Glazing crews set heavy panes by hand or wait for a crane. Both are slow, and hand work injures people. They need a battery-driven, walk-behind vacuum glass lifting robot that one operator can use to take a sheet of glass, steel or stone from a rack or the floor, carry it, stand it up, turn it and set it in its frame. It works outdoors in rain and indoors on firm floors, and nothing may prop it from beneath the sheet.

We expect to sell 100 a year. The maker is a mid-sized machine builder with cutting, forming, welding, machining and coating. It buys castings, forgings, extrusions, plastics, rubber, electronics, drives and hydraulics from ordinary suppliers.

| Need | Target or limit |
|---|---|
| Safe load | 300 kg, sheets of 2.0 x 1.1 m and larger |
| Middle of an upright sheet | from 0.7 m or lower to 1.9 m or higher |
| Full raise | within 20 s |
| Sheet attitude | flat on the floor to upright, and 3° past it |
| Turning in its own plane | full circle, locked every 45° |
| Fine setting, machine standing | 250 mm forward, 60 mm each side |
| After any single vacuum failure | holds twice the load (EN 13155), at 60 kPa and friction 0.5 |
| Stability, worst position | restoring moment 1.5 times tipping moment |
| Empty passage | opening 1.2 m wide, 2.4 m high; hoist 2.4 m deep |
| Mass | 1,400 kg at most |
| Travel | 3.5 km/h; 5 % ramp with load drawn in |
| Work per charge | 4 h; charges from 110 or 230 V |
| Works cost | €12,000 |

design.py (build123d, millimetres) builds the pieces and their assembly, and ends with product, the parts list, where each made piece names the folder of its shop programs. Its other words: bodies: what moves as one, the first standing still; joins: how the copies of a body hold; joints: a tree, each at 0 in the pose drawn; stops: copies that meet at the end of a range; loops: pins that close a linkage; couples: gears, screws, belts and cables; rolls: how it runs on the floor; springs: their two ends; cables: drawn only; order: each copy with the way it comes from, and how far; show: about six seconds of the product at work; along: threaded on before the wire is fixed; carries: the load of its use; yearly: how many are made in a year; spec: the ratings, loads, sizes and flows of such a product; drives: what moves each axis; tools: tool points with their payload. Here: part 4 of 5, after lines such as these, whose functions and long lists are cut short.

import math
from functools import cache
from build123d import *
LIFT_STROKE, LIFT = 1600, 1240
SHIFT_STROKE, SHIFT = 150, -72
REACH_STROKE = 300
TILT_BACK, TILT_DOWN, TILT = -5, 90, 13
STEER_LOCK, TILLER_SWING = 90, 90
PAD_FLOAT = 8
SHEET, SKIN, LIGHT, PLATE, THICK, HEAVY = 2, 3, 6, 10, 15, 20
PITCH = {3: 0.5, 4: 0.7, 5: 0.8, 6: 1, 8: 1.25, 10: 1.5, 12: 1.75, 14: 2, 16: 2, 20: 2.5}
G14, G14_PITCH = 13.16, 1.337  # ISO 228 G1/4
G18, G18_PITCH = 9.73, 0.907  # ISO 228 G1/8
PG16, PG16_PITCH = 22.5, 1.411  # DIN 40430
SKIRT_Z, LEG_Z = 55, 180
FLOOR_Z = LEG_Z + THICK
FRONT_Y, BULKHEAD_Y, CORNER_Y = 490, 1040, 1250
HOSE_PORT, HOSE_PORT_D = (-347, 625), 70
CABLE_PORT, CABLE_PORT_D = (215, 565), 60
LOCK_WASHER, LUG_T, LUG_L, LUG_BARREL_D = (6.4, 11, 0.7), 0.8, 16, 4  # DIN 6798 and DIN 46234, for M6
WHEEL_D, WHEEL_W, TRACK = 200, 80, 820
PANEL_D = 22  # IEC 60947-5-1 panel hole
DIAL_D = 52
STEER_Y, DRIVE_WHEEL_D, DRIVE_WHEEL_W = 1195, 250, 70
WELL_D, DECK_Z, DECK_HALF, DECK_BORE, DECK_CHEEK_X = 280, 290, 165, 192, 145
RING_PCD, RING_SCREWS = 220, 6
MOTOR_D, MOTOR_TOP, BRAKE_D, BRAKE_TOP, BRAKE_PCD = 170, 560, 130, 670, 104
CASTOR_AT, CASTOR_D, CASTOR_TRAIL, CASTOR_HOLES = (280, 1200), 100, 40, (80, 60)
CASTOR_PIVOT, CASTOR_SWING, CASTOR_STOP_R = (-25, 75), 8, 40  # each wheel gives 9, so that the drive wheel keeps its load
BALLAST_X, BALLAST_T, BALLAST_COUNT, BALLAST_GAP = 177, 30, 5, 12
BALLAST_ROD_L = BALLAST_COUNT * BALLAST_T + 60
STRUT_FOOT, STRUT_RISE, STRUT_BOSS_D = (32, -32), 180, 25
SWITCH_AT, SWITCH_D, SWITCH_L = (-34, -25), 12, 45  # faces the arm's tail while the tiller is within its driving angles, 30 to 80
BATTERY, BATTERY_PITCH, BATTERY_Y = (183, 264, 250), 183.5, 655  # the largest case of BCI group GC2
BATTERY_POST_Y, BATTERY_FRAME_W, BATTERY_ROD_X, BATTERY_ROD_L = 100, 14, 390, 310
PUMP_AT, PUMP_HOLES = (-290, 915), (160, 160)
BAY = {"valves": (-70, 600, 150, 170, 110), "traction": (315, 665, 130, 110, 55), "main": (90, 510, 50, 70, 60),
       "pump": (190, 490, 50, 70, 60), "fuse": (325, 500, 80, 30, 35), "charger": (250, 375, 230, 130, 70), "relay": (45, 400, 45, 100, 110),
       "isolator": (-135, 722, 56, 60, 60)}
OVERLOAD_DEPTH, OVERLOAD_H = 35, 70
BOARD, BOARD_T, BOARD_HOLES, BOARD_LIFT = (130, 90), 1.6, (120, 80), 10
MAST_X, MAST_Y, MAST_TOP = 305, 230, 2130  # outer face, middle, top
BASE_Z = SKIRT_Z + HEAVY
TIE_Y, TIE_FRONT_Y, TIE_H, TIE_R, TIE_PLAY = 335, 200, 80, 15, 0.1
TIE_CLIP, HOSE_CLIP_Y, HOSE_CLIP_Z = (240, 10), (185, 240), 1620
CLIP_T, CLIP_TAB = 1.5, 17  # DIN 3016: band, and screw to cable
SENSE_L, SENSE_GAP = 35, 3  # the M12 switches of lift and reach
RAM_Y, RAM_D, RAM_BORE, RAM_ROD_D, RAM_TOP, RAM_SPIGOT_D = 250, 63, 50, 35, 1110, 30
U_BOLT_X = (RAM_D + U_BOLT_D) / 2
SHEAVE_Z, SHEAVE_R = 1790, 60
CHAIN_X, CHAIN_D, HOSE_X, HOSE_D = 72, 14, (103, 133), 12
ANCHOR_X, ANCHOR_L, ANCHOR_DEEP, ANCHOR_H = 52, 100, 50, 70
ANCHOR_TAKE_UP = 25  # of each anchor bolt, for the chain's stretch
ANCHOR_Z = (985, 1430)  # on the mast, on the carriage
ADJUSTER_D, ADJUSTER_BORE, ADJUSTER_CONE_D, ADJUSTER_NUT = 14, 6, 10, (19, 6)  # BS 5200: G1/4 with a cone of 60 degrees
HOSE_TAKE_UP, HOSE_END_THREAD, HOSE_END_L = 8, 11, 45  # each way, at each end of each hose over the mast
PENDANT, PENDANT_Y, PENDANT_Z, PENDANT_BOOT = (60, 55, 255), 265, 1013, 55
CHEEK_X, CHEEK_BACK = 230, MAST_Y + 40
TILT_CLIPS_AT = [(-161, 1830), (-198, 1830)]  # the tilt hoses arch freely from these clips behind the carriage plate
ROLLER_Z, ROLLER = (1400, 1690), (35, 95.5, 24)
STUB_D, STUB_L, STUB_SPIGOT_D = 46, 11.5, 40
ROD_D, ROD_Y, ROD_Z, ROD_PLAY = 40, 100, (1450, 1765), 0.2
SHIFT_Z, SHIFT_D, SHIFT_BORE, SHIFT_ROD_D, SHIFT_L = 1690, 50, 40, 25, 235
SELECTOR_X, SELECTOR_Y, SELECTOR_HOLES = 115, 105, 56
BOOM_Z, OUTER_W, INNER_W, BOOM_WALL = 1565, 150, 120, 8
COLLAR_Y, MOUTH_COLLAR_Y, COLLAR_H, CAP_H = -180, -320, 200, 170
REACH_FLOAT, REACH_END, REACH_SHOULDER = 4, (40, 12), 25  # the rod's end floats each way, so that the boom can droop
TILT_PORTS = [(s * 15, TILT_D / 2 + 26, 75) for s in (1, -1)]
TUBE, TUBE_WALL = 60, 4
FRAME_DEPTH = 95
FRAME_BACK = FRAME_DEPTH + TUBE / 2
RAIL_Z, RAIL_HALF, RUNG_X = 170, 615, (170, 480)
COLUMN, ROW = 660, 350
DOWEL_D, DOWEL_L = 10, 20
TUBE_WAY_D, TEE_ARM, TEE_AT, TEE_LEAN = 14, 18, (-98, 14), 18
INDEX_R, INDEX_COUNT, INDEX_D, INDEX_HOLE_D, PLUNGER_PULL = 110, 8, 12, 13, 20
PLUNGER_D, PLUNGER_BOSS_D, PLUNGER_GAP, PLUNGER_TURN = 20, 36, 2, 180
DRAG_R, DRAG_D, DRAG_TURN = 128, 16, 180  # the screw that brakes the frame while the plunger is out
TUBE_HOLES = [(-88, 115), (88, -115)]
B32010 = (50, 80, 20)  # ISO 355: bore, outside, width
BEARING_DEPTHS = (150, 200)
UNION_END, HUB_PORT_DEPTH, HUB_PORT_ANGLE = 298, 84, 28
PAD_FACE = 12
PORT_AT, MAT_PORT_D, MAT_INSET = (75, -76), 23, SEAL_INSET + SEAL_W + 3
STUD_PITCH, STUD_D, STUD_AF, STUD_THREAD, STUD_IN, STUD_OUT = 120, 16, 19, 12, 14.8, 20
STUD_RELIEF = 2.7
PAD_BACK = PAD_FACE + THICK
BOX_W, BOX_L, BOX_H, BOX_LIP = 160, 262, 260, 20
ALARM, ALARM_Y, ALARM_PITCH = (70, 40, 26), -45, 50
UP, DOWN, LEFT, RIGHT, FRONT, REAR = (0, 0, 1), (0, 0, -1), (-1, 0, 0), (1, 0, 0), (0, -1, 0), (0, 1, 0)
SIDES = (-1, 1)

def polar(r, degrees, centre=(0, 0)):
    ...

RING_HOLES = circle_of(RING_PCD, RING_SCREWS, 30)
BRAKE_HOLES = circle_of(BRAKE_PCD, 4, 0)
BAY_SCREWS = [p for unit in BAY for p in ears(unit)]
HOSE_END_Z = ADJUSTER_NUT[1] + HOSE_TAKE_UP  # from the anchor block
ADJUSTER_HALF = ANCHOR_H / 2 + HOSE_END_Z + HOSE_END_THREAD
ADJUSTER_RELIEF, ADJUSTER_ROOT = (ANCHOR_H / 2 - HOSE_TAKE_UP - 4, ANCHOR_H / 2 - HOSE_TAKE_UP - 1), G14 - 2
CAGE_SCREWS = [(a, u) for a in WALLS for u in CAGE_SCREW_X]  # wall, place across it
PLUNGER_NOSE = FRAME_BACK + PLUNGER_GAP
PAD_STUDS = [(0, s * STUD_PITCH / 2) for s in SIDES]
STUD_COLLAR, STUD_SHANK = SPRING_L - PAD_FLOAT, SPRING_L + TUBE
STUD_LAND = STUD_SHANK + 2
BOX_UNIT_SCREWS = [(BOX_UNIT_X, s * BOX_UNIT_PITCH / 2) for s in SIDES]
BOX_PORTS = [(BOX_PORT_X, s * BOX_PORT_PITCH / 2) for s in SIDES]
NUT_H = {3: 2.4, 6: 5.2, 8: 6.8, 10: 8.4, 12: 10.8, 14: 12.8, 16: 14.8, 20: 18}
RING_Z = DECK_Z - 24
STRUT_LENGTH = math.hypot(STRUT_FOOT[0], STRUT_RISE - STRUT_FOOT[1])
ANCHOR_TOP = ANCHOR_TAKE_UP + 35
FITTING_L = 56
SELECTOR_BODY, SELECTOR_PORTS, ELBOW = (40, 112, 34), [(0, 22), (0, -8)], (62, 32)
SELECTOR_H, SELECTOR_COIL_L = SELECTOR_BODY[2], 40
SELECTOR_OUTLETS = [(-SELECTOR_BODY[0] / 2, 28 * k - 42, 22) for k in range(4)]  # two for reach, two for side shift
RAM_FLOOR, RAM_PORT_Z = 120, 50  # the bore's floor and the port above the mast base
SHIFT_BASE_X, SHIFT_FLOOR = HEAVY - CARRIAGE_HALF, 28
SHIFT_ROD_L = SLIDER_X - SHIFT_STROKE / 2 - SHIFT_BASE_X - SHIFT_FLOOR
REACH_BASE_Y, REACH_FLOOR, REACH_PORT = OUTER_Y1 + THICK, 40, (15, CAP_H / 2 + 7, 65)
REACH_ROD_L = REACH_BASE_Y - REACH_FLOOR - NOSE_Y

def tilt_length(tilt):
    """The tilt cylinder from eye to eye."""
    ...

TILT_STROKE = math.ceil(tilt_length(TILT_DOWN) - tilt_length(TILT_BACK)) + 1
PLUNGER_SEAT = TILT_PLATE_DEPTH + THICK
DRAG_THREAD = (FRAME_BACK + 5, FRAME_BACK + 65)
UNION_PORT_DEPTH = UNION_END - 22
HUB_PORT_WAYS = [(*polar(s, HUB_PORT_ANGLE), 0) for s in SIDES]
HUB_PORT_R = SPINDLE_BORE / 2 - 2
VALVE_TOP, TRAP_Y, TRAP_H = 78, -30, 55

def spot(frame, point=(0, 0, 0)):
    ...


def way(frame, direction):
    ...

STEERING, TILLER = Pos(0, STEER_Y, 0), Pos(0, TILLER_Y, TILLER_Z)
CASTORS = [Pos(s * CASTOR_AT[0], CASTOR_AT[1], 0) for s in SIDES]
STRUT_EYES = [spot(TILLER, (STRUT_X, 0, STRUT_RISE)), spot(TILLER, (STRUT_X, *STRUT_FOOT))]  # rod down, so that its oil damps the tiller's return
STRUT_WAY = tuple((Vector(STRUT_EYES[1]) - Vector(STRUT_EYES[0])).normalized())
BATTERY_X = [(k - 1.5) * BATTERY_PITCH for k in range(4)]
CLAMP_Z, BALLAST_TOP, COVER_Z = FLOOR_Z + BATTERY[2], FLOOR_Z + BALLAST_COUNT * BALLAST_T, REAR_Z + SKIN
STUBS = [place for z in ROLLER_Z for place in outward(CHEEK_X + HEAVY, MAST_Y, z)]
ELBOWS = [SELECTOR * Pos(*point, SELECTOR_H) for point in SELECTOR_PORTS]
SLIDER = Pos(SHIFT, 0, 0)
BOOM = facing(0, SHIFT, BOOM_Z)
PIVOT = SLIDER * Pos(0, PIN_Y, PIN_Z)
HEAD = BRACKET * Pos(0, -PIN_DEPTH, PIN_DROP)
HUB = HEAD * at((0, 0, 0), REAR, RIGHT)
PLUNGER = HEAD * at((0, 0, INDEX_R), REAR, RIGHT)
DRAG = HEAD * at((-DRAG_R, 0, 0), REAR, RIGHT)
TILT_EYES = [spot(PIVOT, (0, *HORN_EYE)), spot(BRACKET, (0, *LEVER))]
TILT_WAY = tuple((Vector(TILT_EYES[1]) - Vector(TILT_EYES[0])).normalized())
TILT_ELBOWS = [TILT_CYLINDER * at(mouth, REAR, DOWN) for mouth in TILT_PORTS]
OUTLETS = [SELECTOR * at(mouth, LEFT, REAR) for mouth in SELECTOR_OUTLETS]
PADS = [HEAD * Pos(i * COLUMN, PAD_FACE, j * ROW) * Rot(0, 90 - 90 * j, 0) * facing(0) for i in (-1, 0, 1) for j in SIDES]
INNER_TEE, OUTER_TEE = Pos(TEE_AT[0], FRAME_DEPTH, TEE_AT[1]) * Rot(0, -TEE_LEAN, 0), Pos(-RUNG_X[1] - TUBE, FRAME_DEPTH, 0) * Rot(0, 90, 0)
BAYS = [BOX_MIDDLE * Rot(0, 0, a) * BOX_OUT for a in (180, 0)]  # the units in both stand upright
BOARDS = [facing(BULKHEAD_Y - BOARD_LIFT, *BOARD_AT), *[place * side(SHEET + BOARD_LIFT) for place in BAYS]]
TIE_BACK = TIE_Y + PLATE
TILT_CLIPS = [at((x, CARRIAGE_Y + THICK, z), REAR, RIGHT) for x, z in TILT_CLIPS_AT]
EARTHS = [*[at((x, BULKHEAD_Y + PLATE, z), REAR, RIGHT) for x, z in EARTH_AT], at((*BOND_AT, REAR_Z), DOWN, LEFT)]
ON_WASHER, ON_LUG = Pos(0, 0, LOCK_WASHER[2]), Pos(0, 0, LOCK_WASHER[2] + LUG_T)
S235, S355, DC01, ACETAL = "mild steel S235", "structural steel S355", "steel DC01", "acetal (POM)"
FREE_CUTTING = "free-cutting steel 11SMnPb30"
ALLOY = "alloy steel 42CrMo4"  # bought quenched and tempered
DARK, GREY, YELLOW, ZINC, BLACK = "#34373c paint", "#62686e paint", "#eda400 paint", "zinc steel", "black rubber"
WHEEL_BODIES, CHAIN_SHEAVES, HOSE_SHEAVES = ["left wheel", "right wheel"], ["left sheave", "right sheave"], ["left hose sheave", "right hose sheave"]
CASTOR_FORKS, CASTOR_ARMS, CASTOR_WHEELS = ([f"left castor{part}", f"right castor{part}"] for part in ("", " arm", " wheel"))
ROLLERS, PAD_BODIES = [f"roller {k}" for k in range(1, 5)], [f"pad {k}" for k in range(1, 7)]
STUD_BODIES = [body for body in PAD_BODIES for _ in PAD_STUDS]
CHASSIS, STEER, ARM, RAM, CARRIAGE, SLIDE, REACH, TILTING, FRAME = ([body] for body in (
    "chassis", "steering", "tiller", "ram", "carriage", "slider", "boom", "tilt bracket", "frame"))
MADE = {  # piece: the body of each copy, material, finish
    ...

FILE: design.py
    "Bulkhead": (CHASSIS, S235, DARK), "Cover ledge": (CHASSIS, S235, DARK), "Rear wall": (CHASSIS, S235, DARK), "Deck cheek": (CHASSIS * 2, S235, DARK),
    "Drive deck": (CHASSIS, S235, DARK), "Mast base": (CHASSIS, S355, DARK), "Mast upright": (CHASSIS * 2, S355, DARK),
    "Mast foot": (CHASSIS * 2, S355, DARK), "Mast strut": (CHASSIS * 2, S235, DARK), "Mast tie": (CHASSIS * 2, S235, DARK),
    "Cylinder saddle": (CHASSIS, S235, DARK), "Anchor block": (CHASSIS * 2 + CARRIAGE * 2, S355, DARK), "Pendant holster": (CHASSIS, S235, DARK),
    "Stub axle": (CHASSIS * 2, ALLOY, ZINC), "Bearing spacer": (CHASSIS * 2, S355, ZINC), "Sheave spacer": (RAM * 4, S355, ZINC), "Bearing sleeve": (CHASSIS * 2, S355, ZINC),
    "Ballast plate": (CHASSIS * 2 * BALLAST_COUNT, S235, DARK), "Battery frame": (CHASSIS, S235, DARK), "Battery clamp": (CHASSIS, S235, DARK),
    "Board cover": (CHASSIS, DC01, GREY), "Left rear cover": (CHASSIS, S235, DARK), "Right rear cover": (CHASSIS, S235, DARK),
    "Control board": (CHASSIS + SLIDE * 2, "FR4", "green plastic"), "Hood": (CHASSIS, "ASA", "#f7b500 plastic"),
    "Steering flange": (STEER, S235, DARK), "Fork cheek": (STEER * 2, S235, DARK), "Tiller stop": (STEER, S235, DARK),
    "Tiller arm": (ARM, S235, DARK), "Strut boss": (ARM, S235, DARK), "Tiller pin": (STEER, ALLOY, ZINC),
    "Crosshead": (RAM, S355, DARK), "Sheave axle": (RAM, ALLOY, "blackened steel"), "Chain sheave": (CHAIN_SHEAVES, "steel C45", "blackened steel"),
    "Hose sheave": (HOSE_SHEAVES, ACETAL, "black plastic"), "Stop block": (CHASSIS * 2, S235, ZINC), "Guard bar": (CHASSIS * 2, S235, DARK),
    "Carriage plate": (CARRIAGE, S355, DARK), "Carriage bar": (CARRIAGE * 2, S355, DARK), "Carriage end": (CARRIAGE * 2, S355, DARK),
    "Roller cheek": (CARRIAGE * 2, S355, DARK), "Roller stub": (CARRIAGE * 4, S355, DARK), "Wear plug": (CARRIAGE * 4 + REACH * 6, ACETAL, "white plastic"),
    "Cross rod": (CARRIAGE * 2, ALLOY, "chrome"), "Keeper": (CARRIAGE * 4 + REACH * 2 + CHASSIS, S235, ZINC),
    "Left slider cheek": (SLIDE, S355, GREY), "Right slider cheek": (SLIDE, S355, GREY), "Guide tube": (SLIDE * 2, S355, GREY),
    "Bronze bush": (SLIDE * 4 + TILTING * 2, "phosphor bronze", "bronze"), "Outer boom": (SLIDE, S355, GREY), "Boom collar": (SLIDE * 2, S355, GREY),
    "Boom cap": (SLIDE, S355, GREY), "Wear pad": (SLIDE * 8, ACETAL, "white plastic"), "Inner boom": (REACH, S355, DARK),
    "Nose plate": (REACH, S355, DARK), "Horn": (REACH * 2, S355, DARK), "Tilt pin": (REACH, ALLOY, "chrome"), "Horn pin": (REACH, ALLOY, ZINC),
    "Pivot tube": (TILTING, S355, DARK), "Tilt cheek": (TILTING * 2, S355, DARK), "Tilt plate": (TILTING, S355, DARK),
    "Lever pin": (TILTING, ALLOY, ZINC), "Hub housing": (TILTING, S355, "blackened steel"),
    "Spindle": (FRAME, S355, "blackened steel"), "Centre plate": (FRAME, S355, YELLOW), "Rail": (FRAME * 2, S355, YELLOW), "Rung": (FRAME * 4, S355, YELLOW),
    "Middle arm": (FRAME * 2, S355, YELLOW), "Pad bar": (FRAME * 2, S355, YELLOW), "Tube cap": (FRAME * 6, S235, YELLOW),
    "Rail extension": (FRAME * 4, S355, YELLOW), "Clamp seat": (FRAME * 4, S355, YELLOW), "Clamp plate": (FRAME * 4, S355, YELLOW),
    "Pad plate": (PAD_BODIES, "aluminium 6061-T6", "aluminium"), "Suction pad seal": (PAD_BODIES, "foam", "#dedede rubber"),
    "Pad mat": (PAD_BODIES, "rubber NBR", BLACK), "Pad stud": (STUD_BODIES, "steel C45", ZINC), "Pad spring": (STUD_BODIES, "stainless steel 304", "stainless steel"),
    "Vacuum box": (SLIDE * 2, DC01, GREY), "Vacuum box cover": (SLIDE * 2, DC01, GREY), "Box lid": (SLIDE * 2, DC01, GREY),
    "Holster floor": (CHASSIS, S235, DARK), "Crane eye": (CHASSIS * 4, S355, DARK), "Hose adjuster": (CHASSIS * 4 + CARRIAGE * 4, FREE_CUTTING, ZINC),
    "Plug shim": (CARRIAGE * 4 + REACH * 6, DC01, ZINC), "Pad cage": (SLIDE * 4, S355, ZINC), "Tail plate": (REACH, S355, DARK), "Plunger boss": (TILTING, S355, DARK),
    "Switch bracket": (CHASSIS * 2, S235, DARK), "Cable bracket": (CHASSIS + CARRIAGE, S235, DARK),
}
# Screws in tapped holes of steering, crosshead, boom and hub, and the index plunger, are set with medium thread lock too.
KEEPER_SCREW, CAGE_SCREW = "Keeper screw, thread lock", "Wear pad screw, thread lock"
STANDARD = {  # piece: the body of each copy, designation
    "Axle nut": (CHASSIS * 2, "ISO10511 M20x1.5"), "Ring screw": (CHASSIS * RING_SCREWS, "ISO4762 M8x30"), "Castor screw": (CHASSIS * 8, "ISO4762 M10x20"),
    "Ballast rod": (CHASSIS * 4, f"ROD M16x{BALLAST_ROD_L}"), "Ballast washer": (CHASSIS * 4, "ISO7089 M16"), "Ballast nut": (CHASSIS * 8, "ISO4032 M16"),
    "Battery rod": (CHASSIS * 2, f"ROD M10x{BATTERY_ROD_L}"), "Battery nut": (CHASSIS * 4, "ISO7040 M10"), "Power unit screw": (CHASSIS * 4, "ISO4762 M8x20"),
    "Bay screw": (CHASSIS * len(BAY_SCREWS), "ISO4762 M6x16"), "Board screw": (CHASSIS * 4 + SLIDE * 8, "ISO4762 M3x6"),
    "Board cover screw": (CHASSIS * 2, "ISO7380 M6x12"), "Hood screw": (CHASSIS * 4, "ISO7380 M6x25"), "Rear cover screw": (CHASSIS * 6, "ISO7380 M5x12"),
    "Steering screw": (STEER * 4, "ISO4762 M8x30"), "Tiller clip": (STEER, "DIN6799 12"), "Tiller bolt": (ARM, "ISO4017 M8x70"), "Tiller nut": (ARM, "ISO7040 M8"),
    "U-bolt nut": (CHASSIS * 2, "ISO7040 M12"), "Crosshead set screw": (RAM * 2, "ISO4026 M8x16"), "Anchor nut": ((CHASSIS * 2 + CARRIAGE * 2) * 3, "ISO4032 M14"),
    "Stop screw": (CHASSIS * 4, "ISO4762 M8x30"), "Guard screw": (CHASSIS * 4, "ISO7380 M8x16"), KEEPER_SCREW: (CARRIAGE * 4 + REACH * 2 + CHASSIS, "ISO4762 M10x25"),
    "Selector screw": (CARRIAGE * 2, "ISO4762 M6x16"), "Shift screw": (CARRIAGE, "ISO4762 M12x35"), CAGE_SCREW: (SLIDE * len(CAGE_SCREWS), "ISO7380 M8x12"),
    "Reach flange screw": (SLIDE * 4, "ISO4762 M10x25"), "Reach washer": (REACH, "ISO7089 M16"), "Inclinometer screw": (TILTING * 2, "ISO4762 M5x16"),
    "Hub screw": (TILTING * 4, "ISO10642 M8x30"), "Union screw": (TILTING * 4, "ISO4762 M5x16"), "Union set screw": (FRAME, "ISO4026 M6x16"),
    "Clamp dowel": (FRAME * 4, f"ISO2338 {DOWEL_D}x{DOWEL_L}"), "Clinch nut": (SLIDE * 8, "CLINCH M4"), "Strip screw": (SLIDE * 4, "ISO4762 M3x6"),
    "Clip screw": (CHASSIS * 4 + CARRIAGE + FRAME * 6 + CARRIAGE * 6, "ISO4762 M6x10"), "Side screw": (CHASSIS * 6, "ISO7380 M6x20"), "Side nut": (CHASSIS * 6, "ISO7040 M6"),
    "Earth screw": (CHASSIS * 2, "ISO4762 M6x10"), "Cover earth screw": (CHASSIS, "ISO7380 M6x12"), "Earth nut": (CHASSIS, "ISO4032 M6"),
    "Tiller switch nut": (STEER, "ISO4035 M12x1"), "Reach switch nut": (SLIDE, "ISO4035 M12x1"), "Lift switch nut": (CHASSIS * 4, "ISO4035 M12x1"),
    "Clamp bolt": (FRAME * 16, "ISO4017 M8x100"), "Clamp nut": (FRAME * 16, "ISO7040 M8"), "Lock nut": (FRAME * 4, "ISO7040 M8"),
    "Rail nut": (FRAME * 4, "ISO4032 M8"), "Rail set screw": (FRAME * 4, "ISO4026 M8x16"),
    "Alarm screw": (SLIDE * 4, "ISO7380 M4x8"), "Pad nut": (STUD_BODIES, "ISO7040 M12"), "Vacuum box screw": (SLIDE * 8, "ISO7380 M8x16"),
    "Clinch standoff": (SLIDE * 12, "STANDOFF M3x12"), "Vacuum unit screw": (SLIDE * 8, "ISO7380 M6x12"), "Box cover screw": (SLIDE * 8, "ISO7380 M4x8"),
}


def thread(d, z0, z1, points=((0, 0),), male=False, pitch=None):
    return [{"male": male, "d": d, "pitch": pitch or PITCH[d], "from": [*p, z0], "to": [*p, z1]} for p in points]


def ports(mouths, way, d=G14, pitch=G14_PITCH, depth=12):
    return [{"male": False, "d": d, "pitch": pitch, "from": list(mouth), "to": list(Vector(mouth) + Vector(way) * depth)} for mouth in mouths]


LOAD_WHEEL = "load wheel 200 x 80, polyurethane on cast iron, 1000 kg"
DRIVE_UNIT = "upright drive unit 150 N m: 24 V 1.5 kW AC motor with encoder, gearbox 28:1, brake 16 N m, wheel 250 x 70, slewing ring"
CASTOR = "sprung swivel castor 100 x 40, preloaded to 200 N, 300 kg on its upper stop"
TILLER_HEAD, GAS_STRUT = "tiller head with throttle, horn and belly switch, 24 V", "gas spring 18/8, stroke 70, 217 between eyes, 500 N, with end damping to 0.05 m/s"
LIFT_RAM = "hydraulic cylinder 50/35 x 800, single-acting, 16 MPa, with burst valve"
SHIFT_RAM, REACH_RAM = f"hydraulic cylinder 40/25 x {SHIFT_STROKE}, 16 MPa", f"hydraulic cylinder 50/25 x {REACH_STROKE}, 16 MPa, with double pilot check valve"
TILT_RAM = f"hydraulic cylinder 63/35 x {TILT_STROKE}, 16 MPa, with counterbalance valve"
BALL_BEARING = "deep groove ball bearing 6205-2RS, sealed and greased"
DOUBLE_ROW = "double-row angular contact ball bearing 3205-2RS, sealed and greased"
MAST_ROLLER, TAPER = "mast roller bearing 35 x 95.5 x 24, sealed", "tapered roller bearing 32010"
UNION, INDEX = "rotary union, two passages G1/8, for vacuum", "cam-action index plunger M20 x 1.5 with lever, hardened pin 12, spring inside"
PANEL_THREAD, DIAL_THREAD = (thread(d, 0, -14, male=True, pitch=1.5) for d in (PANEL_D, DIAL_D))
SENSE = ("inductive switch M12 x 1, 35 long, range 6 mm, make and break outputs, 24 V", "brass", "nickel", 20, thread(SWITCH_D, 0, -SENSE_L, male=True, pitch=1))
UNIT_HOLES = [(0, y) for _, y in BOX_UNIT_SCREWS]
BOUGHT = {  # piece: the body of each copy, what it is, material, finish, grams, threads
    "Load wheel": (WHEEL_BODIES, LOAD_WHEEL, "cast iron", DARK, 5200), "Load tyre": (WHEEL_BODIES, LOAD_WHEEL, "TPU", "#c4703c rubber", 1050),
    "Bearing inner ring": (CHASSIS * 4, BALL_BEARING, "steel", "steel", 40),
    "Bearing outer ring": (sorted(WHEEL_BODIES * 2), BALL_BEARING, "steel", "steel", 90),
    "Sheave inner ring": (RAM * 2, DOUBLE_ROW, "steel", "steel", 60), "Sheave outer ring": (CHAIN_SHEAVES, DOUBLE_ROW, "steel", "steel", 120),
    "Slewing ring": (CHASSIS, DRIVE_UNIT, "steel", "steel", 4100, thread(8, DECK_Z, RING_Z, RING_HOLES)),
    "Drive gearbox": (STEER, DRIVE_UNIT, "cast iron", DARK, 14000), "Drive wheel": (["drive wheel"], DRIVE_UNIT, "TPU", "#c4703c rubber", 7500),
    "Drive motor": (STEER, DRIVE_UNIT, "aluminium", "aluminium", 19000, thread(8, BRAKE_TOP, BRAKE_TOP - 20, BRAKE_HOLES)),
    "Castor plate": (CHASSIS * 2, CASTOR, "steel", ZINC, 560), "Castor fork": (CASTOR_FORKS, CASTOR, "steel", ZINC, 1300),
    "Castor arm": (CASTOR_ARMS, CASTOR, "steel", ZINC, 640), "Castor spring": (CASTOR_ARMS, CASTOR, "spring steel", "blackened steel", 20),
    "Castor wheel": (CASTOR_WHEELS, CASTOR, "TPU", "#c4703c rubber", 800),
    "Battery": (CHASSIS * 4, "AGM battery 6 V 225 Ah, GC2", "PP", "#2a2a2a plastic", 29000),
    "Power unit": (CHASSIS, "hydraulic power unit 24 V 2.2 kW, 12 MPa, 6 l/min, 6 l tank, with relief and check valves, and a proportional lowering valve with hand release",
                   "steel", "#202020 paint", 21000),
    "Valve block": (CHASSIS, "hydraulic valve block: a proportional flow valve, a seat valve with hand release and two 4/3 valves NG6 with throttles, coils 24 V 27 W",
                    "steel", "steel", 9000, ports([(0, BAY["valves"][3] / 2, OVERLOAD_DEPTH)], FRONT)),
    "Overload switch": (CHASSIS, "hydraulic pressure switch G1/4, set to 8 MPa, changeover contact 24 V 4 A", "steel", ZINC, 130, thread(G14, 0, -10, male=True, pitch=G14_PITCH)),
    "Safety relay": (CHASSIS, "two-channel safety relay 24 V, three contacts 6 A, with feedback loop", "PA6-GF30 V0", "#e0c020 plastic", 350),
    "Traction controller": (CHASSIS, "AC traction controller 24 V 200 A with brake output, two slow-down inputs and a drive inhibit", "aluminium", "#202020 plastic", 1300),
    "Contactor": (CHASSIS * 2, "DC contactor 24 V 200 A", "PA6-GF30 V0", "#202020 plastic", 550),
    "Main fuse": (CHASSIS, "fuse and terminal block: 200 A, and on a bar of their own 20 A for the charger, 10 A for the controls, 5 A for each vacuum box, 1 A for the pendant",
                  "PA6-GF30 V0", "#202020 plastic", 150),
    "Charger": (CHASSIS, "sealed battery charger, 110 to 240 V in, 24 V 16 A out, with an interlock contact that opens on mains", "aluminium", "aluminium", 2600),
    "Battery isolator": (CHASSIS, "rotary battery isolator 24 V 250 A, breaks under load, with padlock eye, IP67", "PA6-GF30 V0", "#c8201a plastic", 300),
    "Terminal strip": (SLIDE * 2, "terminal strip, eight poles with three spring clamps each, 24 V 10 A", "PA6", "#8a8d90 plastic", 30),
    "Board standoff": (CHASSIS * 4, "hexagon standoff M3 x 10, male and female", "brass", "brass", 2, thread(3, 0, -6, male=True) + thread(3, BOARD_LIFT, BOARD_LIFT - 7)),
    "Hose grommet": (CHASSIS, "grommet 70 x 10", "rubber EPDM", BLACK, 18), "Bulkhead grommet": (CHASSIS, "grommet 60 x 10", "rubber EPDM", BLACK, 15),
    "Lid gland": (SLIDE * 4, "cable gland M16 x 1.5, IP68, for 5 to 10 mm", "PA6", "#202020 plastic", 7, thread(16, 0, -8, male=True, pitch=1.5)),
    "Lid gland nut": (SLIDE * 4, "lock nut M16 x 1.5 for glands", "PA6", "#202020 plastic", 1, thread(16, 0, 4, pitch=1.5)),
    "Steering seal": (STEER, "V-ring seal 130", "rubber NBR", BLACK, 25), "Seam seal": (CHASSIS * 2, "self-adhesive sealing strip 20 x 2", "rubber EPDM", BLACK, 3),
    "Cable gland": (SLIDE * 2, "cable gland PG16, with a two-hole insert", "PA6", "#202020 plastic", 14, thread(PG16, 0, -10, male=True, pitch=PG16_PITCH)),
    "Gland nut": (SLIDE * 2, "ring nut PG16", "PA6", "#202020 plastic", 3, thread(PG16, 0, 6, pitch=PG16_PITCH)),
    "Cable clip": (CHASSIS * 4 + CARRIAGE + FRAME * 6 + CHASSIS * 3, "lined P-clip DIN 3016, 8 mm", "steel", ZINC, 6),
    "Hose clip": (CARRIAGE * 6 + CHASSIS * 3, "lined P-clip DIN 3016, 12 mm", "steel", ZINC, 8),
    "Tiller grommet": (CHASSIS, "grommet 16.5 x 3", "rubber EPDM", BLACK, 2), "Well nut": (CHASSIS * 4, "rubber well nut M6", "rubber CR", BLACK, 4, thread(6, -7, -15)),
    "Emergency stop button": (CHASSIS, "emergency stop button 22 mm, two break contacts, 24 V 10 A", "PA6", "#c8201a plastic", 70, PANEL_THREAD),
    "Key switch": (CHASSIS, "key switch 22 mm, 24 V 10 A", "zinc", "chrome", 80, PANEL_THREAD),
    "Battery meter": (CHASSIS, "battery meter 52 mm, 24 V", "ABS", "#202020 plastic", 70, DIAL_THREAD),
    "Charging inlet": (CHASSIS, "mains inlet 22 mm, 250 V, three poles, with 6.3 A fuse and cap, IP67", "PA6", "#202020 plastic", 30, PANEL_THREAD),
    "Earth lock washer": (CHASSIS * 3, "serrated lock washer DIN 6798 A 6.4", "spring steel", ZINC, 0.3),
    "Earth lug": (CHASSIS * 3, "ring lug DIN 46234 6-2.5", "copper", "copper", 1),
    "Panel nut": (CHASSIS * 3 + SLIDE * 2, "ring nut M22 x 1.5", "PA6", "#202020 plastic", 2, thread(PANEL_D, 0, 6, pitch=1.5)),
    "Dial nut": (CHASSIS + SLIDE * 2, "ring nut M52 x 1.5", "PA6", "#202020 plastic", 5, thread(DIAL_D, 0, 6, pitch=1.5)),
    "Tiller head": (ARM, TILLER_HEAD, "PA6", "#c9ccd0 plastic", 1300), "Tiller grip": (ARM, TILLER_HEAD, "PA6-GF30", "#202020 plastic", 600),
    "Gas strut": (["strut"], GAS_STRUT, "steel", "#202020 paint", 110), "Gas strut rod": (["strut rod"], GAS_STRUT, "steel", "chrome", 70),
    "Strut screw": (STEER + ARM, "shoulder screw ISO 7379 10 x 16", "steel", "blackened steel", 24, thread(8, 0, -13, male=True)),
    "Lock bolt": (FRAME * 4, "shoulder screw ISO 7379 10 x 60", "steel", ZINC, 51, thread(8, 0, -13, male=True)),
    "Shift rod screw": (SLIDE, "shoulder screw ISO 7379 16 x 16", "steel", "blackened steel", 74, thread(12, 0, -18, male=True)),

    "Reach rod screw": (REACH, f"shoulder screw ISO 7379 16 x {REACH_SHOULDER}", "steel", "blackened steel", 88, thread(12, 0, -18, male=True)),
    "Reach thrust washer": (REACH, "thick washer DIN 7349 M16", "steel", ZINC, 48), "Pad washer": (STUD_BODIES, "wide washer ISO 7093 M12", "steel", ZINC, 22),
    "Reach switch": (SLIDE, *SENSE), "Lift switch": (CHASSIS * 2, *SENSE),
    "Shift shim": (SLIDE, "shim ring DIN 988 17 x 24 x 0.5", "spring steel", "steel", 1), "Reach shim": (REACH, "shim ring DIN 988 17 x 24 x 0.5", "spring steel", "steel", 1),
    "Tiller switch": (STEER, "inductive switch M12 x 1, range 4 mm, 24 V", "brass", "nickel", 25, thread(SWITCH_D, 0, -SWITCH_L, male=True, pitch=1)),
    "Grease nipple": (SLIDE * 2 + TILTING, "grease nipple DIN 71412 A M6", "steel", ZINC, 3, thread(6, 0, -5.5, male=True)),
    "Sheave circlip": (CHAIN_SHEAVES, "circlip DIN 472 52 x 2", "spring steel", "blackened steel", 8),
    "Lift cylinder": (CHASSIS, LIFT_RAM, "steel", DARK, 13000, thread(10, 1 - HEAVY, 3)), "Lift rod": (RAM, LIFT_RAM, "steel", "chrome", 7300),
    "U-bolt": (CHASSIS, "U-bolt DIN 3570 M12 for 63 mm", "steel", ZINC, 300,
               [{"male": True, "d": 12, "pitch": PITCH[12], "from": [s * U_BOLT_X, TIE_BACK + 16 - RAM_Y, 0], "to": [s * U_BOLT_X, TIE_Y - 15 - RAM_Y, 0]} for s in SIDES]),
    "Circlip": (RAM * 2 + REACH + TILTING, "circlip DIN 471 25 x 1.2", "spring steel", "blackened steel", 2),
    "Chain anchor": (CHASSIS * 2 + CARRIAGE * 2, "anchor bolt M14 for leaf chain BL523", "steel", "blackened steel", 290, thread(14, -ANCHOR_H - 80, ANCHOR_TAKE_UP + NUT_H[14], male=True)),
    "Hose fitting": (CARRIAGE * 4, "hydraulic hose end with G1/4 adaptor", "steel", "#c9bd8c paint", 100, thread(G14, 0, -11, male=True, pitch=G14_PITCH)),
    "Hose end": ((CHASSIS * 4 + CARRIAGE * 4) * 2, "hydraulic hose end with G1/4 swivel nut, 60 degree cone", "steel", "#c9bd8c paint", 65,
                 thread(G14, 0, HOSE_END_THREAD, pitch=G14_PITCH)),
    "Adjuster nut": ((CHASSIS * 4 + CARRIAGE * 4) * 2, "bulkhead lock nut G1/4", "steel", "#c9bd8c paint", 8, thread(G14, 0, ADJUSTER_NUT[1], pitch=G14_PITCH)),
    "Guard mesh": (CHASSIS, "welded wire mesh 37 x 18 x 2.5", S235, DARK, 1500),
    "Pendant": (CHASSIS, "pendant control, ten two-step buttons on RS-485, stop button with two wired break contacts, 24 V", "ABS", "#f0563a plastic", 700),
    "Mast roller inner ring": (CARRIAGE * 4, MAST_ROLLER, "steel", "steel", 220), "Mast roller": (ROLLERS, MAST_ROLLER, "steel", "steel", 850),
    "Selector valve": (CARRIAGE, "hydraulic 6/2 selector valve, 24 V 27 W", "steel", DARK, 1200,
                       ports([(*p, SELECTOR_H) for p in SELECTOR_PORTS], DOWN) + ports(SELECTOR_OUTLETS, RIGHT)),
    "Hose elbow": (CARRIAGE * 2 + ["tilt barrel"] * 2, "hydraulic hose end with G1/4 swivel elbow", "steel", "#c9bd8c paint", 130, thread(G14, 0, -11, male=True, pitch=G14_PITCH)),
    "Shift cylinder": (CARRIAGE, SHIFT_RAM, "steel", DARK, 1750, thread(12, 0, 20)),
    "Shift rod": (SLIDE, SHIFT_RAM, "steel", "chrome", 1100, thread(12, SHIFT_ROD_L, SHIFT_ROD_L - 25)),
    "Reach cylinder": (SLIDE, REACH_RAM, "steel", DARK, 6100), "Reach rod": (REACH, REACH_RAM, "steel", "chrome", 2000, thread(12, REACH_ROD_L, REACH_ROD_L - 25)),
    "Tilt cylinder": (["tilt barrel"], TILT_RAM, "steel", DARK, 5600, ports(TILT_PORTS, FRONT)), "Tilt rod": (["tilt rod"], TILT_RAM, "steel", "chrome", 3600),
    "Inclinometer": (TILTING, "inclinometer 0 to 10 V, 24 V", "PBT-GF30", "#202020 plastic", 45),
    "Hub bearing cone": (FRAME * 2, TAPER, "steel", "steel", 240), "Hub bearing cup": (TILTING * 2, TAPER, "steel", "steel", 130),
    "Hub seal": (TILTING, "shaft seal DIN 3760 60 x 80 x 8", "rubber NBR", BLACK, 25),
    "Spindle lock nut": (FRAME, "self-locking bearing nut KM10, M50 x 1.5", "steel", "steel", 150, thread(B32010[0], 0, 11, pitch=1.5)),
    "Rotary union": (TILTING, UNION, "aluminium", "aluminium", 520),
    "Rotary union shaft": (FRAME, UNION, "stainless steel", "stainless steel", 650,
                           [{"male": False, "d": G18, "pitch": G18_PITCH, "from": [x * HUB_PORT_R, y * HUB_PORT_R, HUB_PORT_DEPTH],
                             "to": [x * (HUB_PORT_R - 7), y * (HUB_PORT_R - 7), HUB_PORT_DEPTH]} for x, y, _ in HUB_PORT_WAYS]),
    "Hub fitting": (FRAME * 2, "push-in fitting G1/8 for 8 mm tube", "brass", "nickel", 14, thread(G18, 0, -6, male=True, pitch=G18_PITCH)),
    "Index plunger": (TILTING, INDEX, "steel", "blackened steel", 130, thread(PLUNGER_D, PLUNGER_SEAT, PLUNGER_NOSE, male=True, pitch=1.5)),
    "Index pin": (["index pin"], INDEX, "steel", "steel", 200),
    "Drag screw": (["drag screw"], "tommy screw DIN 6304 M16 x 90, with a brass tip", "steel", "blackened steel", 210, thread(DRAG_D, *DRAG_THREAD, male=True)),
    "Port screen": (PAD_BODIES, "suction screen G1/4", "stainless steel", "stainless steel", 12, thread(G14, 0, -6, male=True, pitch=G14_PITCH)),
    "Pad fitting": (PAD_BODIES, "push-in fitting G1/4 for 8 mm tube", "brass", "nickel", 20, thread(G14, 0, -8, male=True, pitch=G14_PITCH)),
    "Tube tee": (FRAME * 4, "push-in tee for 8 mm tube", "PBT-GF30", "#d0d0d0 plastic", 9),
    "Vacuum pump": (SLIDE * 2, "diaphragm vacuum pump 24 V 40 W, 2.3 m3/h, -80 kPa", "aluminium", "aluminium", 1400, thread(6, 0, 12, UNIT_HOLES)),
    "Vacuum reservoir": (SLIDE * 2, "vacuum reservoir 1.6 l", "stainless steel", "stainless steel", 900, thread(6, 0, 12, UNIT_HOLES)),
    "Vacuum valve": (SLIDE * 2, "vacuum valve unit 24 V 5 W: filter, check valve, release valve and sensor", "aluminium", "aluminium", 420,
                     thread(16, 0, 12, [(0, y) for _, y in BOX_PORTS], pitch=1.5) + thread(G18, VALVE_TOP, VALVE_TOP - 8, [(0, TRAP_Y)], pitch=G18_PITCH)),
    "Water trap": (SLIDE * 2, "water trap for vacuum lines, G1/8 to 8 mm tube", "PC", "clear", 35, thread(G18, 0, -7, male=True, pitch=G18_PITCH)),
    "Silencer": (SLIDE * 4, "sintered air silencer M16 x 1.5", "brass", "brass", 30, thread(16, 0, -12, male=True, pitch=1.5)),
    "Sounder": (SLIDE * 2, "panel sounder 22 mm, 6 to 28 V 0.5 W", "ABS", "#111111 plastic", 25, PANEL_THREAD),
    "Vacuum alarm": (SLIDE * 2, "low-vacuum and power-loss alarm unit, 24 V, with its own vacuum switch and 9 V battery", "ABS", "#202020 plastic", 110,
                     thread(4, 0, 8, [(s * ALARM_PITCH / 2, 0) for s in SIDES])),
    "Vacuum gauge": (SLIDE * 2, "panel vacuum gauge 52 mm", "stainless steel", "stainless steel", 110, DIAL_THREAD),
}
BODY_OF = {name: row[0] for table in (MADE, STANDARD, BOUGHT) for name, row in table.items()}


def each(name, *numbers):
    """The copies of a piece: those numbered, or all."""
    return [f"{name}-{k}" for k in numbers or range(1, len(BODY_OF[name]) + 1)]


def copies(*names):
    return [copy for name in names for copy in ([name] if isinstance(name, str) and name not in BODY_OF else each(name) if isinstance(name, str) else name)]


pieces = {name: {"folder": name.lower().replace(" ", "_"), "material": material, "finish": finish} for name, (_, material, finish) in MADE.items()}
pieces |= {name: {"bought": code} for name, (_, code) in STANDARD.items()}
pieces |= {name: dict(zip(("bought", "material", "finish", "grams", "threads"), row[1:])) for name, row in BOUGHT.items()}
pieces["Pad stud"]["threads"] = thread(STUD_THREAD, -STUD_IN, -STUD_RELIEF, male=True) + thread(STUD_THREAD, STUD_SHANK + STUD_OUT, STUD_LAND + STUD_RELIEF, male=True)
pieces["Pad plate"]["threads"] = thread(STUD_THREAD, -THICK, 0, PAD_STUDS) + thread(G14, 0, -THICK, [PORT_AT], pitch=G14_PITCH)
pieces["Hose adjuster"]["threads"] = [t for s in SIDES for t in thread(G14, s * ADJUSTER_HALF, s * ADJUSTER_RELIEF[1], male=True, pitch=G14_PITCH)]
pieces["Circlip"]["flexible"] = pieces["Sheave circlip"]["flexible"] = True
bodies = {}
for name, owners in BODY_OF.items():
    for copy, body in zip(each(name), owners):
        bodies.setdefault(body, []).append(copy)


# ================================================================ joins; all welds are MAG fillets
def join(kind, these, those):
    """Joins copies in pairs, or several to one."""
    these, those = copies(these), copies(those)
    return [[a, those[k * len(those) // len(these)], kind] for k, a in enumerate(these)]


def weld(these, *those):
    return [row for other in those for row in join("weld", these, other)]


SLIDER_CHEEKS = ("Left slider cheek", "Right slider cheek")
joins = [
    *weld("Leg plate", "Floor plate", "Mast base", "Front wall", "Leg cover", "Wheel guard", "Mast foot"), *weld("Leg cover", "Front wall"),
    *weld("Side plate", "Floor plate", "Front wall", "Bulkhead", "Rear wall", "Leg cover"), *weld("Bulkhead", "Floor plate"), *weld("Front wall", "Floor plate"),
    *weld("Rear wall", "Floor plate"), *weld("Battery frame", "Floor plate"), *weld("Deck cheek", "Floor plate", "Drive deck"), *weld("Drive deck", "Bulkhead", "Rear wall"),
    *weld("Mast upright", "Mast base", "Mast foot", "Mast strut", "Mast tie-1", "Mast tie-2"), *weld("Mast strut", "Front wall"),
    *weld(each("Anchor block", 1, 2), "Mast tie-1"), *weld("Cylinder saddle", "Mast tie-1"), *weld("Pendant holster", "Mast tie-1", "Holster floor"), *weld("Guard bar", "Guard mesh"),
    *weld(each("Crane eye", 1, 2), "Mast tie-2"), *weld(each("Crane eye", 3, 4), "Rear wall"),
    *weld("Switch bracket", "Mast upright-1"), *weld("Cable bracket-1", "Mast upright-2"), *weld("Cable bracket-2", "Carriage end-2"),
    *weld("Cover ledge", "Bulkhead"), *weld("Fork cheek", "Steering flange", "Tiller stop"), *weld("Strut boss", "Tiller arm"),
    *weld("Carriage bar", "Carriage plate"), *weld("Carriage end", "Carriage plate", "Carriage bar-1", "Carriage bar-2"), *weld("Roller cheek", "Carriage plate"),
    *weld(each("Roller stub", 1, 3, 2, 4), "Roller cheek"), *weld(each("Anchor block", 3, 4), "Carriage plate"),
    *weld("Guide tube", *SLIDER_CHEEKS), *weld("Boom collar", "Outer boom"), *weld("Boom collar-1", *SLIDER_CHEEKS),
    *weld("Boom cap", "Outer boom", *SLIDER_CHEEKS),
    *weld("Inner boom", "Nose plate", "Tail plate"), *weld("Horn", "Nose plate"), *weld("Tilt cheek", "Tilt plate", "Pivot tube"), *weld("Plunger boss", "Tilt plate"),
    *weld("Spindle", "Centre plate"), *weld("Rail", "Centre plate", "Middle arm"), *weld(each("Rung", 1, 2), "Centre plate"), *weld("Rung", "Rail-1", "Rail-2"),
    *weld(each("Tube cap", 3, 4), "Middle arm"), *weld(each("Tube cap", 1, 2, 5, 6), "Pad bar"), *weld("Rail extension", "Clamp seat"),
    *weld(each("Rail nut", 1, 3, 2, 4), "Rail"),
    *join("press", each("Bearing outer ring", 1, 2, 3, 4), "Load wheel"), *join("press", "Sheave outer ring", "Chain sheave"),
    *join("press", "Mast roller inner ring", "Roller stub"), *join("press", each("Wear plug", 1, 2, 3, 4), "Roller stub"),
    *join("press", each("Wear plug", *range(5, 11)), "Inner boom"), *join("press", each("Bronze bush", 1, 2, 3, 4), "Guide tube"),
    *join("press", each("Bronze bush", 5, 6), "Pivot tube"), *join("press", "Hub bearing cup", "Hub housing"), *join("press", "Hub seal", "Hub housing"),
    *join("press", each("Clinch standoff", *range(1, 9)), "Vacuum box"), *join("press", each("Clinch standoff", *range(9, 13)), "Vacuum box"),
    *join("press", "Suction pad seal", "Pad plate"), *join("glue", "Pad mat", "Pad plate"),
    *join("snap", each("Circlip", 1, 2), "Sheave axle"), ["Circlip-3", "Horn pin-1", "snap"], ["Circlip-4", "Lever pin-1", "snap"], ["Tiller clip-1", "Tiller pin-1", "snap"],
    *join("snap", "Hose grommet", "Front wall"), *join("snap", "Bulkhead grommet", "Bulkhead"), *join("press", "Steering seal", "Drive motor"),
    *join("snap", "Tiller grommet", "Right rear cover"), *join("snap", "Sheave circlip", "Chain sheave"), *join("glue", "Seam seal", "Right rear cover"),
    *join("snap", "Well nut", "Hood"),  # pushed in, then swelled by their screws
    *join("press", "Clinch nut", "Vacuum box"), *join("press", "Clamp dowel", "Clamp seat"), *join("rests", "Pendant", "Holster floor"),
]


# ================================================================ joints
def joint(kind, name, on, moves, point, axis, span=None, **more):
    return {"name": name, "type": kind, "on": on, "moves": moves, "at": list(point), "axis": list(axis), **({"range": span} if span else {}), **more}


AHEAD, ASTERN, HEAD_UP, HEAD_DOWN = (way(HEAD, w) for w in (FRONT, REAR, UP, DOWN))
LIFT_SPAN, SHIFT_SPAN = [-LIFT, LIFT_STROKE - LIFT], [-SHIFT_STROKE / 2 - SHIFT, SHIFT_STROKE / 2 - SHIFT]
STRUT_CLOSED = math.hypot(STRUT_RISE - STRUT_FOOT[0], STRUT_FOOT[1])
joints = [
    *[joint("hinge", body, "chassis", body, (s * TRACK / 2, 0, WHEEL_D / 2), RIGHT) for s, body in zip(SIDES, WHEEL_BODIES)],
    joint("hinge", "steer", "chassis", "steering", (0, STEER_Y, DECK_Z), UP, [-STEER_LOCK, STEER_LOCK], holds_by="hand"),
    joint("hinge", "travel", "steering", "drive wheel", (0, STEER_Y, DRIVE_WHEEL_D / 2), RIGHT),
    *[joint("hinge", body, "chassis", body, spot(place, (0, 0, LEG_Z - 20)), UP) for place, body in zip(CASTORS, CASTOR_FORKS)],
    *[joint("hinge", body, fork, body, spot(place, (0, *CASTOR_PIVOT)), RIGHT, [0, CASTOR_SWING]) for place, fork, body in zip(CASTORS, CASTOR_FORKS, CASTOR_ARMS)],
    *[joint("hinge", body, arm, body, spot(place, (0, CASTOR_TRAIL, CASTOR_D / 2)), RIGHT) for place, arm, body in zip(CASTORS, CASTOR_ARMS, CASTOR_WHEELS)],
    joint("hinge", "tiller", "steering", "tiller", spot(TILLER), LEFT, [0, TILLER_SWING], holds_by="hand"),
    joint("hinge", "strut", "tiller", "strut", STRUT_EYES[0], RIGHT),
    joint("slide", "strut rod", "strut", "strut rod", STRUT_EYES[0], STRUT_WAY, [STRUT_CLOSED - STRUT_LENGTH - 1, 1]),
    joint("slide", "lift", "chassis", "carriage", (0, MAST_Y, sum(ROLLER_Z) / 2), UP, LIFT_SPAN),
    joint("slide", "ram", "chassis", "ram", (0, RAM_Y, RAM_TOP), UP, [v / 2 for v in LIFT_SPAN]),
    *[joint("hinge", body, "ram", body, (s * CHAIN_X, RAM_Y, SHEAVE_Z), RIGHT) for s, body in zip(SIDES, CHAIN_SHEAVES)],
    *[joint("hinge", body, "ram", body, (s * sum(HOSE_X) / 2, RAM_Y, SHEAVE_Z), RIGHT) for s, body in zip(SIDES, HOSE_SHEAVES)],
    *[joint("hinge", body, "carriage", body, spot(place, (0, 0, STUB_L + ROLLER[2] / 2)), RIGHT) for place, body in zip(STUBS, ROLLERS)],
    joint("slide", "shift", "carriage", "slider", (SHIFT, ROD_Y, sum(ROD_Z) / 2), RIGHT, SHIFT_SPAN),
    joint("slide", "reach", "slider", "boom", (SHIFT, COLLAR_Y, BOOM_Z), FRONT, [0, REACH_STROKE]),
    joint("hinge", "tilt", "boom", "tilt bracket", spot(PIVOT), RIGHT, [TILT_BACK - TILT, TILT_DOWN - TILT]),
    joint("hinge", "tilt barrel", "boom", "tilt barrel", TILT_EYES[0], RIGHT),
    joint("slide", "tilt rod", "tilt barrel", "tilt rod", TILT_EYES[0], TILT_WAY, [tilt_length(t) - tilt_length(TILT) + s / 2 for t, s in zip((TILT_BACK, TILT_DOWN), SIDES)]),
    joint("screw", "index", "tilt bracket", "index pin", spot(PLUNGER, (0, 0, PLUNGER_SEAT)), ASTERN, [0, PLUNGER_TURN], pitch=PLUNGER_PULL * 360 / PLUNGER_TURN,
          holds_by=["Index pin-1", "Index plunger-1"]),
    joint("screw", "drag", "tilt bracket", "drag screw", spot(DRAG, (0, 0, PLUNGER_SEAT - THICK / 2)), ASTERN, [0, DRAG_TURN], pitch=PITCH[DRAG_D]),
    joint("hinge", "rotate", "tilt bracket", "frame", spot(HUB, (0, 0, sum(BEARING_DEPTHS) / 2)), ASTERN, after={"index": PLUNGER_TURN, "drag": DRAG_TURN},
          holds_by=["Index pin-1", "Centre plate-1"]),
    *[joint("slide", body, "frame", body, spot(place, (0, 0, PAD_FACE - FRAME_DEPTH)), ASTERN, [0, PAD_FLOAT]) for place, body in zip(PADS, PAD_BODIES)],
]
PAD_CARRIERS = each("Pad bar", 1, 1) + each("Middle arm") + each("Pad bar", 2, 2)
# The tilt is stopped by its piston at the ends of the bore, just past its range.
stops = [{"joint": name, "at": value, "between": list(between)} for name, span, *between in [
    ("steer", (-STEER_LOCK, STEER_LOCK), "Drive gearbox-1", "Slewing ring-1"), ("tiller", (0, TILLER_SWING), "Tiller arm-1", "Tiller stop-1"),
    ("lift", LIFT_SPAN[1:], "Mast roller-3", "Stop block-1"), ("ram", [v / 2 for v in LIFT_SPAN], "Lift rod-1", "Lift cylinder-1"),
    ("shift", SHIFT_SPAN, "Shift rod-1", "Shift cylinder-1"), ("reach", (0, REACH_STROKE), "Reach rod-1", "Reach cylinder-1"),
    ("index", (0, PLUNGER_TURN), "Index pin-1", "Index plunger-1"), ("drag", [0], "Drag screw-1", "Centre plate-1"),
    *[(body, (0, CASTOR_SWING), f"Castor arm-{k}", f"Castor fork-{k}") for k, body in enumerate(CASTOR_ARMS, 1)],
    *[(body, [0], f"Pad washer-{2 * k}", bar) for k, (body, bar) in enumerate(zip(PAD_BODIES, PAD_CARRIERS), 1)],
    *[(body, [PAD_FLOAT], f"Pad stud-{2 * k}", bar) for k, (body, bar) in enumerate(zip(PAD_BODIES, PAD_CARRIERS), 1)],
] for value in span]
couples = [{"follows": "ram", "drive": "lift", "ratio": 0.5, "cable": True}]  # the ram is what drives, through two leaf chains at 2:1

# Ratings at 12 MPa and 6 l/min; throttles set the top speeds of shift, reach and tilt, and the proportional valves a creep of a twentieth for all four.
# Lift: 50 bore through the 2:1 chains. The safe load takes 6.4 MPa at rest and 7.1 rising; the overload switch's 8 MPa is 1.25 times that load, rising.
# Tilt: the rod side of the 63 bore, rated on its shortest lever and at peak with the pads upright.
drives = [
    {"joint": "travel", "by": ["Drive gearbox-1", "Drive wheel-1"], "rated": 150, "peak": 380, "speed": 510, "brake": True},
    {"joint": "lift", "by": ["Lift cylinder-1", "Lift rod-1"], "rated": 11000, "peak": 11700, "speed": 100, "brake": True},
    {"joint": "shift", "by": ["Shift cylinder-1", "Shift rod-1"], "rated": 9000, "peak": 15000, "speed": 40},
    {"joint": "reach", "by": ["Reach cylinder-1", "Reach rod-1"], "rated": 17000, "peak": 23000, "speed": 40, "brake": True},
    {"joint": "tilt", "by": ["Tilt cylinder-1", "Tilt rod-1"], "rated": 2600, "peak": 3000, "speed": 9, "brake": True},
]


# ================================================================ chains, hoses, tubes and wiring
def on(body, *points, frame=Pos()):
    return [(body, Vector(spot(frame, p))) for p in points]


def coil(body, start, end, turns, radius, toward=UP, frame=Pos()):
    """The corners of a square spiral, which round off to a helix; it begins on the side named."""
    start, axis = Vector(start), Vector(end) - Vector(start)
    plane, count = Plane(start, z_dir=axis, x_dir=axis.cross(Vector(toward)).cross(axis)), round(4 * turns)
    return on(body, *[plane.from_local_coords((*polar(radius * math.sqrt(2), 90 * k), axis.length * k / count)) for k in range(count + 1)], frame=frame)


def lay(d, finish, *legs, radius=400):
    """A cable along the corners given, each rounded as far as its neighbours leave room."""
    owners, points = zip(*[corner for leg in legs for corner in leg])
    runs = [b - a for a, b in zip(points, points[1:])]
    ways = [run.normalized() for run in runs]
    halves = [0, *[math.tan(math.radians(a.get_angle(b)) / 2) + 1e-6 for a, b in zip(ways, ways[1:])], 0]
    room = [run.length / (a + b) if a + b else 0 for run, a, b in zip(runs, halves, halves[1:])]
    stations = [(owners[0], points[0], ways[0])]
    for k in range(1, len(runs)):
        a, b, r = ways[k - 1], ways[k], min(radius, room[k - 1], room[k])
        middle = points[k] + (b - a) * r * (math.hypot(1, halves[k]) - 1) / max((b - a).length, 1e-6)
        bend = [(points[k] - a * r * halves[k], a), *[(middle, (a + b).normalized())] * (halves[k] > 0.3), (points[k] + b * r * halves[k], b)]
        stations += [(owners[k], p, w) for p, w in bend if (p - stations[-1][1]).length > 2 and (p - points[-1]).length > 2]
    stations.append((owners[-1], points[-1], ways[-1]))
    return {"d": d, "finish": finish, "through": [[body, [round(v, 2) for v in p], [round(v, 3) for v in w]] for body, p, w in stations]}


def over_sheave(d, finish, x, rise):
    """From the mast's anchor block over the crosshead to the carriage's."""
    (back, front), (fixed, moving) = (RAM_Y + SHEAVE_R, RAM_Y - SHEAVE_R), (z + ANCHOR_H + rise for z in ANCHOR_Z)
    return lay(d, finish, on("chassis", (x, back, fixed)), on("ram", (x, back, SHEAVE_Z + SHEAVE_R), (x, front, SHEAVE_Z + SHEAVE_R)), on("carriage", (x, front, moving)))


def through(port, k, count, pcd, y0, y1):
    """A cable's own place among those that share a port in a wall."""
    x, z = polar(pcd / 2, 360 * k / count, port) if k else port
    return (x, y0, z), (x, y1, z)


def hose_port(k, inside=120):
    return through(HOSE_PORT, k, 6, 36, FRONT_Y - 90, FRONT_Y + inside)


def beside_hoses(k, inside):
    """A gap at the rim of the hose port."""
    return through(HOSE_PORT, k, 12, 52, FRONT_Y - 90, FRONT_Y + inside)


def cable_port(k, front=110, rear=90):
    return through(CABLE_PORT, k, 8, 34, BULKHEAD_Y - front, BULKHEAD_Y + rear)


def terminal(unit, s, lead):
    """A stud of a unit on the bulkhead, and a point that far before it."""
    x, z, w, _, deep = BAY[unit]
    return (x + s * w / 4, BULKHEAD_Y - deep, z), (x + s * w / 4, BULKHEAD_Y - deep - lead, z)


def plug(unit, across, up, lead):
    x, z, _, _, deep = BAY[unit]
    return (x + across, BULKHEAD_Y - deep + 12, z + up), (x + across, BULKHEAD_Y - deep - lead, z + up)


def post(k, s, lead):
    z = CLAMP_Z + 20
    return (BATTERY_X[k], BATTERY_Y + s * BATTERY_POST_Y, z), (BATTERY_X[k], BATTERY_Y + s * BATTERY_POST_Y, z + lead)


def earth_lug(k, lead):
    return [spot(EARTHS[k] * ON_WASHER, (LUG_L + step, 0, LUG_BARREL_D / 2)) for step in (0, lead)]


def board_socket(board, x, s, lead):
    """A socket on the upper (1) or lower (-1) edge of a board, and a point that far before it."""
    return [spot(BOARDS[board], (x, s * (BOARD[1] / 2 + step), BOARD_T + 4)) for step in (0, lead)]


def in_box(s, *points):
    """Points in the right box (1), or in the left one, which stands turned about."""
    return on("slider", *points, frame=BAYS[s > 0])


def fixed(d, finish, *points):
    return lay(d, finish, on("chassis", *points), radius=8 * d)


RED, PALE, CHAIN, WIRE, EARTH = "#b02018 plastic", "#d5d9dc plastic", "#4a4642 paint", "#1c1c1c plastic", "#7fb020 plastic"
POWER_D, PHASE_D, BUS_D, LEAD_D, AIR_D = 12, 10, 8, 4, 8
COIL_R, TILT_ARCH_Z = 27, 2260
VALVE_X, VALVE_Z = BAY["valves"][:2]
HOSE_RISE = HOSE_END_Z + HOSE_END_L
SUPPLY_Z, RETURN_Z = ANCHOR_Z[0] - HOSE_RISE, ANCHOR_Z[1] - HOSE_RISE
PUMP_TOP, PENDANT_TOP = FLOOR_Z + 546, PENDANT_Z + PENDANT[2] + PENDANT_BOOT


def to_valves(x, rise):
    return (x, 760, VALVE_Z + rise), (x, BULKHEAD_Y - 35, VALVE_Z + rise), (VALVE_X - 35, BULKHEAD_Y - 35, VALVE_Z + rise)


def behind_carriage(x, y_up, top):
    """From under the carriage's anchor block, round and up through a clip on the roller cheek."""
    y, low, x_up = RAM_Y - SHEAVE_R, RETURN_Z - 39, math.copysign(CHEEK_X - CLIP_T - HOSE_D / 2, x)
    return on("carriage", (x, y, RETURN_Z), (x, y, low), (x_up, y_up, low), (x_up, y_up, HOSE_CLIP_Z), (x_up, y_up, top))


def outlet(k, lead):
    """The end of a hose fitting on the selector, and a point that far before it."""
    return on("carriage", (0, 0, FITTING_L), (0, 0, FITTING_L + lead), frame=OUTLETS[k])


def into_elbow(body, elbow, lead):
    return on(body, (ELBOW[0] + lead, 0, ELBOW[1]), (ELBOW[0], 0, ELBOW[1]), frame=elbow)


def in_clip(clip, d, *steps):
    return [spot(clip, (-CLIP_TAB, step, CLIP_T + d / 2)) for step in steps]


def tilt_hose(k):
    """Its free arch, 940 long, spans 440 with the boom in; at full reach and side shift the tightest way would take 820."""
    x = TILT_CLIPS_AT[k][0] - CLIP_TAB
    return lay(HOSE_D, BLACK, behind_carriage(-HOSE_X[k], HOSE_CLIP_Y[1 - k], HOSE_CLIP_Z + 50), on("carriage", *in_clip(TILT_CLIPS[k], HOSE_D, 50, 0, -60), (x, 200, TILT_ARCH_Z)),
               on("slider", (x + 70, -55, TILT_ARCH_Z)), into_elbow("tilt barrel", TILT_ELBOWS[k], 110))


# Oil: the seat valve opens the lift cylinder to the pump's line; the pump raises it, and the power unit's lowering valve lets it down.
# The proportional flow valve meters the pump's oil to all cylinders. The overload switch feels the lift cylinder, behind the seat valve.
# Over the mast, the left pair of hoses feeds the tilt cylinder; the right pair the selector, and from it reach or side shift.
# Hoses are SAE 100R7, DN6, 19 MPa, for bends of 35 mm. The two leaf chains, BL523 of 33 kN, are drawn round
hydraulics = [
    *[over_sheave(CHAIN_D, CHAIN, s * CHAIN_X, ANCHOR_TOP) for s in SIDES],
    *[over_sheave(HOSE_D, BLACK, s * x, HOSE_RISE) for s in SIDES for x in HOSE_X],
    *[lay(HOSE_D, BLACK, on("chassis", (x, RAM_Y + SHEAVE_R, SUPPLY_Z), (x, RAM_Y + SHEAVE_R, 840), *droop, *hose_port(k), *to_valves(turn, rise)))
      for x, droop, k, turn, rise in [(-HOSE_X[1], [(-112, 335, 650), (-240, 345, 635)], 1, -165, 60), (-HOSE_X[0], [(-108, 355, 630), (-240, 362, 620)], 6, -185, 30),
                                      (HOSE_X[0], [(35, 332, 625), (-230, 328, 606)], 0, -165, 0), (HOSE_X[1], [(60, 350, 620), (-220, 345, 578)], 5, -185, -30)]],
    lay(HOSE_D, BLACK, on("chassis", (0, RAM_Y + 47, BASE_Z + RAM_PORT_Z), (0, 345, BASE_Z + RAM_PORT_Z), (0, 345, 520), (-200, 368, 600), *hose_port(4), *to_valves(-165, -60))),
    fixed(HOSE_D, BLACK, (PUMP_AT[0] + 65, PUMP_AT[1], 490), (-160, PUMP_AT[1], 490), (-150, 960, 440), (VALVE_X - 15, 1005, 440), (VALVE_X - 15, 1005, VALVE_Z - 85)),
    fixed(HOSE_D, BLACK, (PUMP_AT[0] + 85, PUMP_AT[1], 400), (-120, PUMP_AT[1], 400), (VALVE_X + 15, 1005, 400), (VALVE_X + 15, 1005, VALVE_Z - 85)),
    tilt_hose(0), tilt_hose(1),
    *[lay(HOSE_D, BLACK, behind_carriage(x, y_up, top), into_elbow("carriage", elbow, 60)) for x, y_up, top, elbow in zip(HOSE_X, HOSE_CLIP_Y[::-1], (1960, 1895), ELBOWS)],
    *[lay(HOSE_D, BLACK, outlet(k, 45), on("slider", (x + 20, 20, top), (x, -20, top - 60), frame=SLIDER),
          on("slider", (x, REACH_PORT[1], -REACH_BASE_Y + 140), (x, REACH_PORT[1], REACH_PORT[2] - REACH_BASE_Y), frame=BOOM))
      for k, x, top in [(0, REACH_PORT[0], 2030), (1, -REACH_PORT[0], 2120)]],
    *[lay(HOSE_D, BLACK, outlet(k, SELECTOR_X - SELECTOR_BODY[0] / 2 - FITTING_L - x),
          on("carriage", (x, 20, spot(OUTLETS[k])[2]), (x, 20, SHIFT_Z), (x, ROD_Y - SHIFT_D / 2 - 12, SHIFT_Z))) for k, x in [(2, SHIFT_BASE_X + 40), (3, SHIFT_BASE_X + 14)]],
]


def pad_port(x, z, lead):
    return (x, lead, z), (x, PAD_BACK + 18, z)

def pad_tubes(half, outboard):
    """One circuit: from the hub to a middle pad, and through two rungs to both outer pads of the other row, the far one by way of the rail's back.
    The coils lie within the frame's depth, so that they pass under boxes and carriage when the head is turned face down.
    The last tube coils outboard of its bar, or runs behind it."""
    port_z, hole = ROW + PORT_AT[1], TUBE_HOLES[0]
    back, along, down = FRAME_BACK + CLIP_T + AIR_D / 2, RAIL_Z + CLIP_TAB, RUNG_X[1] + CLIP_TAB

    def frame(*points, at=Pos()):
        return on("frame", *points, frame=half * at)

    if outboard:
        last = frame((-715, 142, -105)) + coil("frame", (-760, 95, -125), (-765, 95, -230), 3.5, COIL_R, REAR, half) + frame(*pad_port(-PORT_AT[0] - COLUMN, -port_z, 85))
    else:
        last = frame((-COLUMN, 142, -105), (-COLUMN, 142, -240), *pad_port(-PORT_AT[0] - COLUMN, -port_z, 142))
    return [
        lay(AIR_D, PALE, frame(*[(x, HUB_PORT_DEPTH, z) for x, z in (polar(HUB_PORT_R + step, 180 - HUB_PORT_ANGLE) for step in (18, 40))]),
            frame((TEE_ARM + 18, 0, 0), (TEE_ARM, 0, 0), at=INNER_TEE)),
        lay(AIR_D, PALE, frame((-TEE_ARM, 0, 0), at=INNER_TEE), frame((TUBE / 2 - RUNG_X[0] - 2, FRAME_DEPTH, 0)), frame((0, 0, TEE_ARM), at=OUTER_TEE), radius=80),
        lay(AIR_D, PALE, frame((0, 0, TEE_ARM), (0, 0, 42), at=INNER_TEE), frame((hole[0] - 18, 82, 80), (hole[0], 82, hole[1]), (hole[0], 142, hole[1]), (hole[0] - 25, 142, 170)),
            coil("frame", (-125, 102, 240), (-70, 102, 240), 2, COIL_R, REAR, half), frame((0, 142, port_z - 28), *pad_port(PORT_AT[0], port_z, 142))),
        lay(AIR_D, PALE, frame((-TEE_ARM, 0, 0), (-39, 0, 0), at=OUTER_TEE), coil("frame", (-560, 113, 50), (-575, 112, 100), 3, COIL_R, FRONT, half)[1:],
            frame((-535, back, 130), (-535, back, along), (down, back, along), (down, back, -60), (down, 142, -120), (down, 142, -225)),
            coil("frame", (560, 100, -232), (560, 95, -244), 1.25, COIL_R, LEFT, half), frame(*pad_port(COLUMN - PORT_AT[0], -port_z, 85)), radius=50),
        lay(AIR_D, PALE, frame((TEE_ARM, 0, 0), (40, 0, 0), at=OUTER_TEE), coil("frame", (-565, 100, -50), (-585, 100, -95), 2.5, COIL_R, FRONT, half),
            frame((-620, 142, -105)), last),
    ]


def to_head(x, turns, radius, frame=SLIDER):
    """A coiled length beside the horns, which draws out with reach and tilt."""
    return coil("slider", (x, -240, 1810), (x, -400, 1830), turns, radius, UP, frame)


def alarm_socket(s, along, up):
    return [(BOX_W - SHEET - ALARM[2] - step, s * (ALARM_Y + along), up) for step in (0, 18)]


BOX_WAY, UNION_PORT = BOX_H / 2 + 50, (44, UNION_PORT_DEPTH)
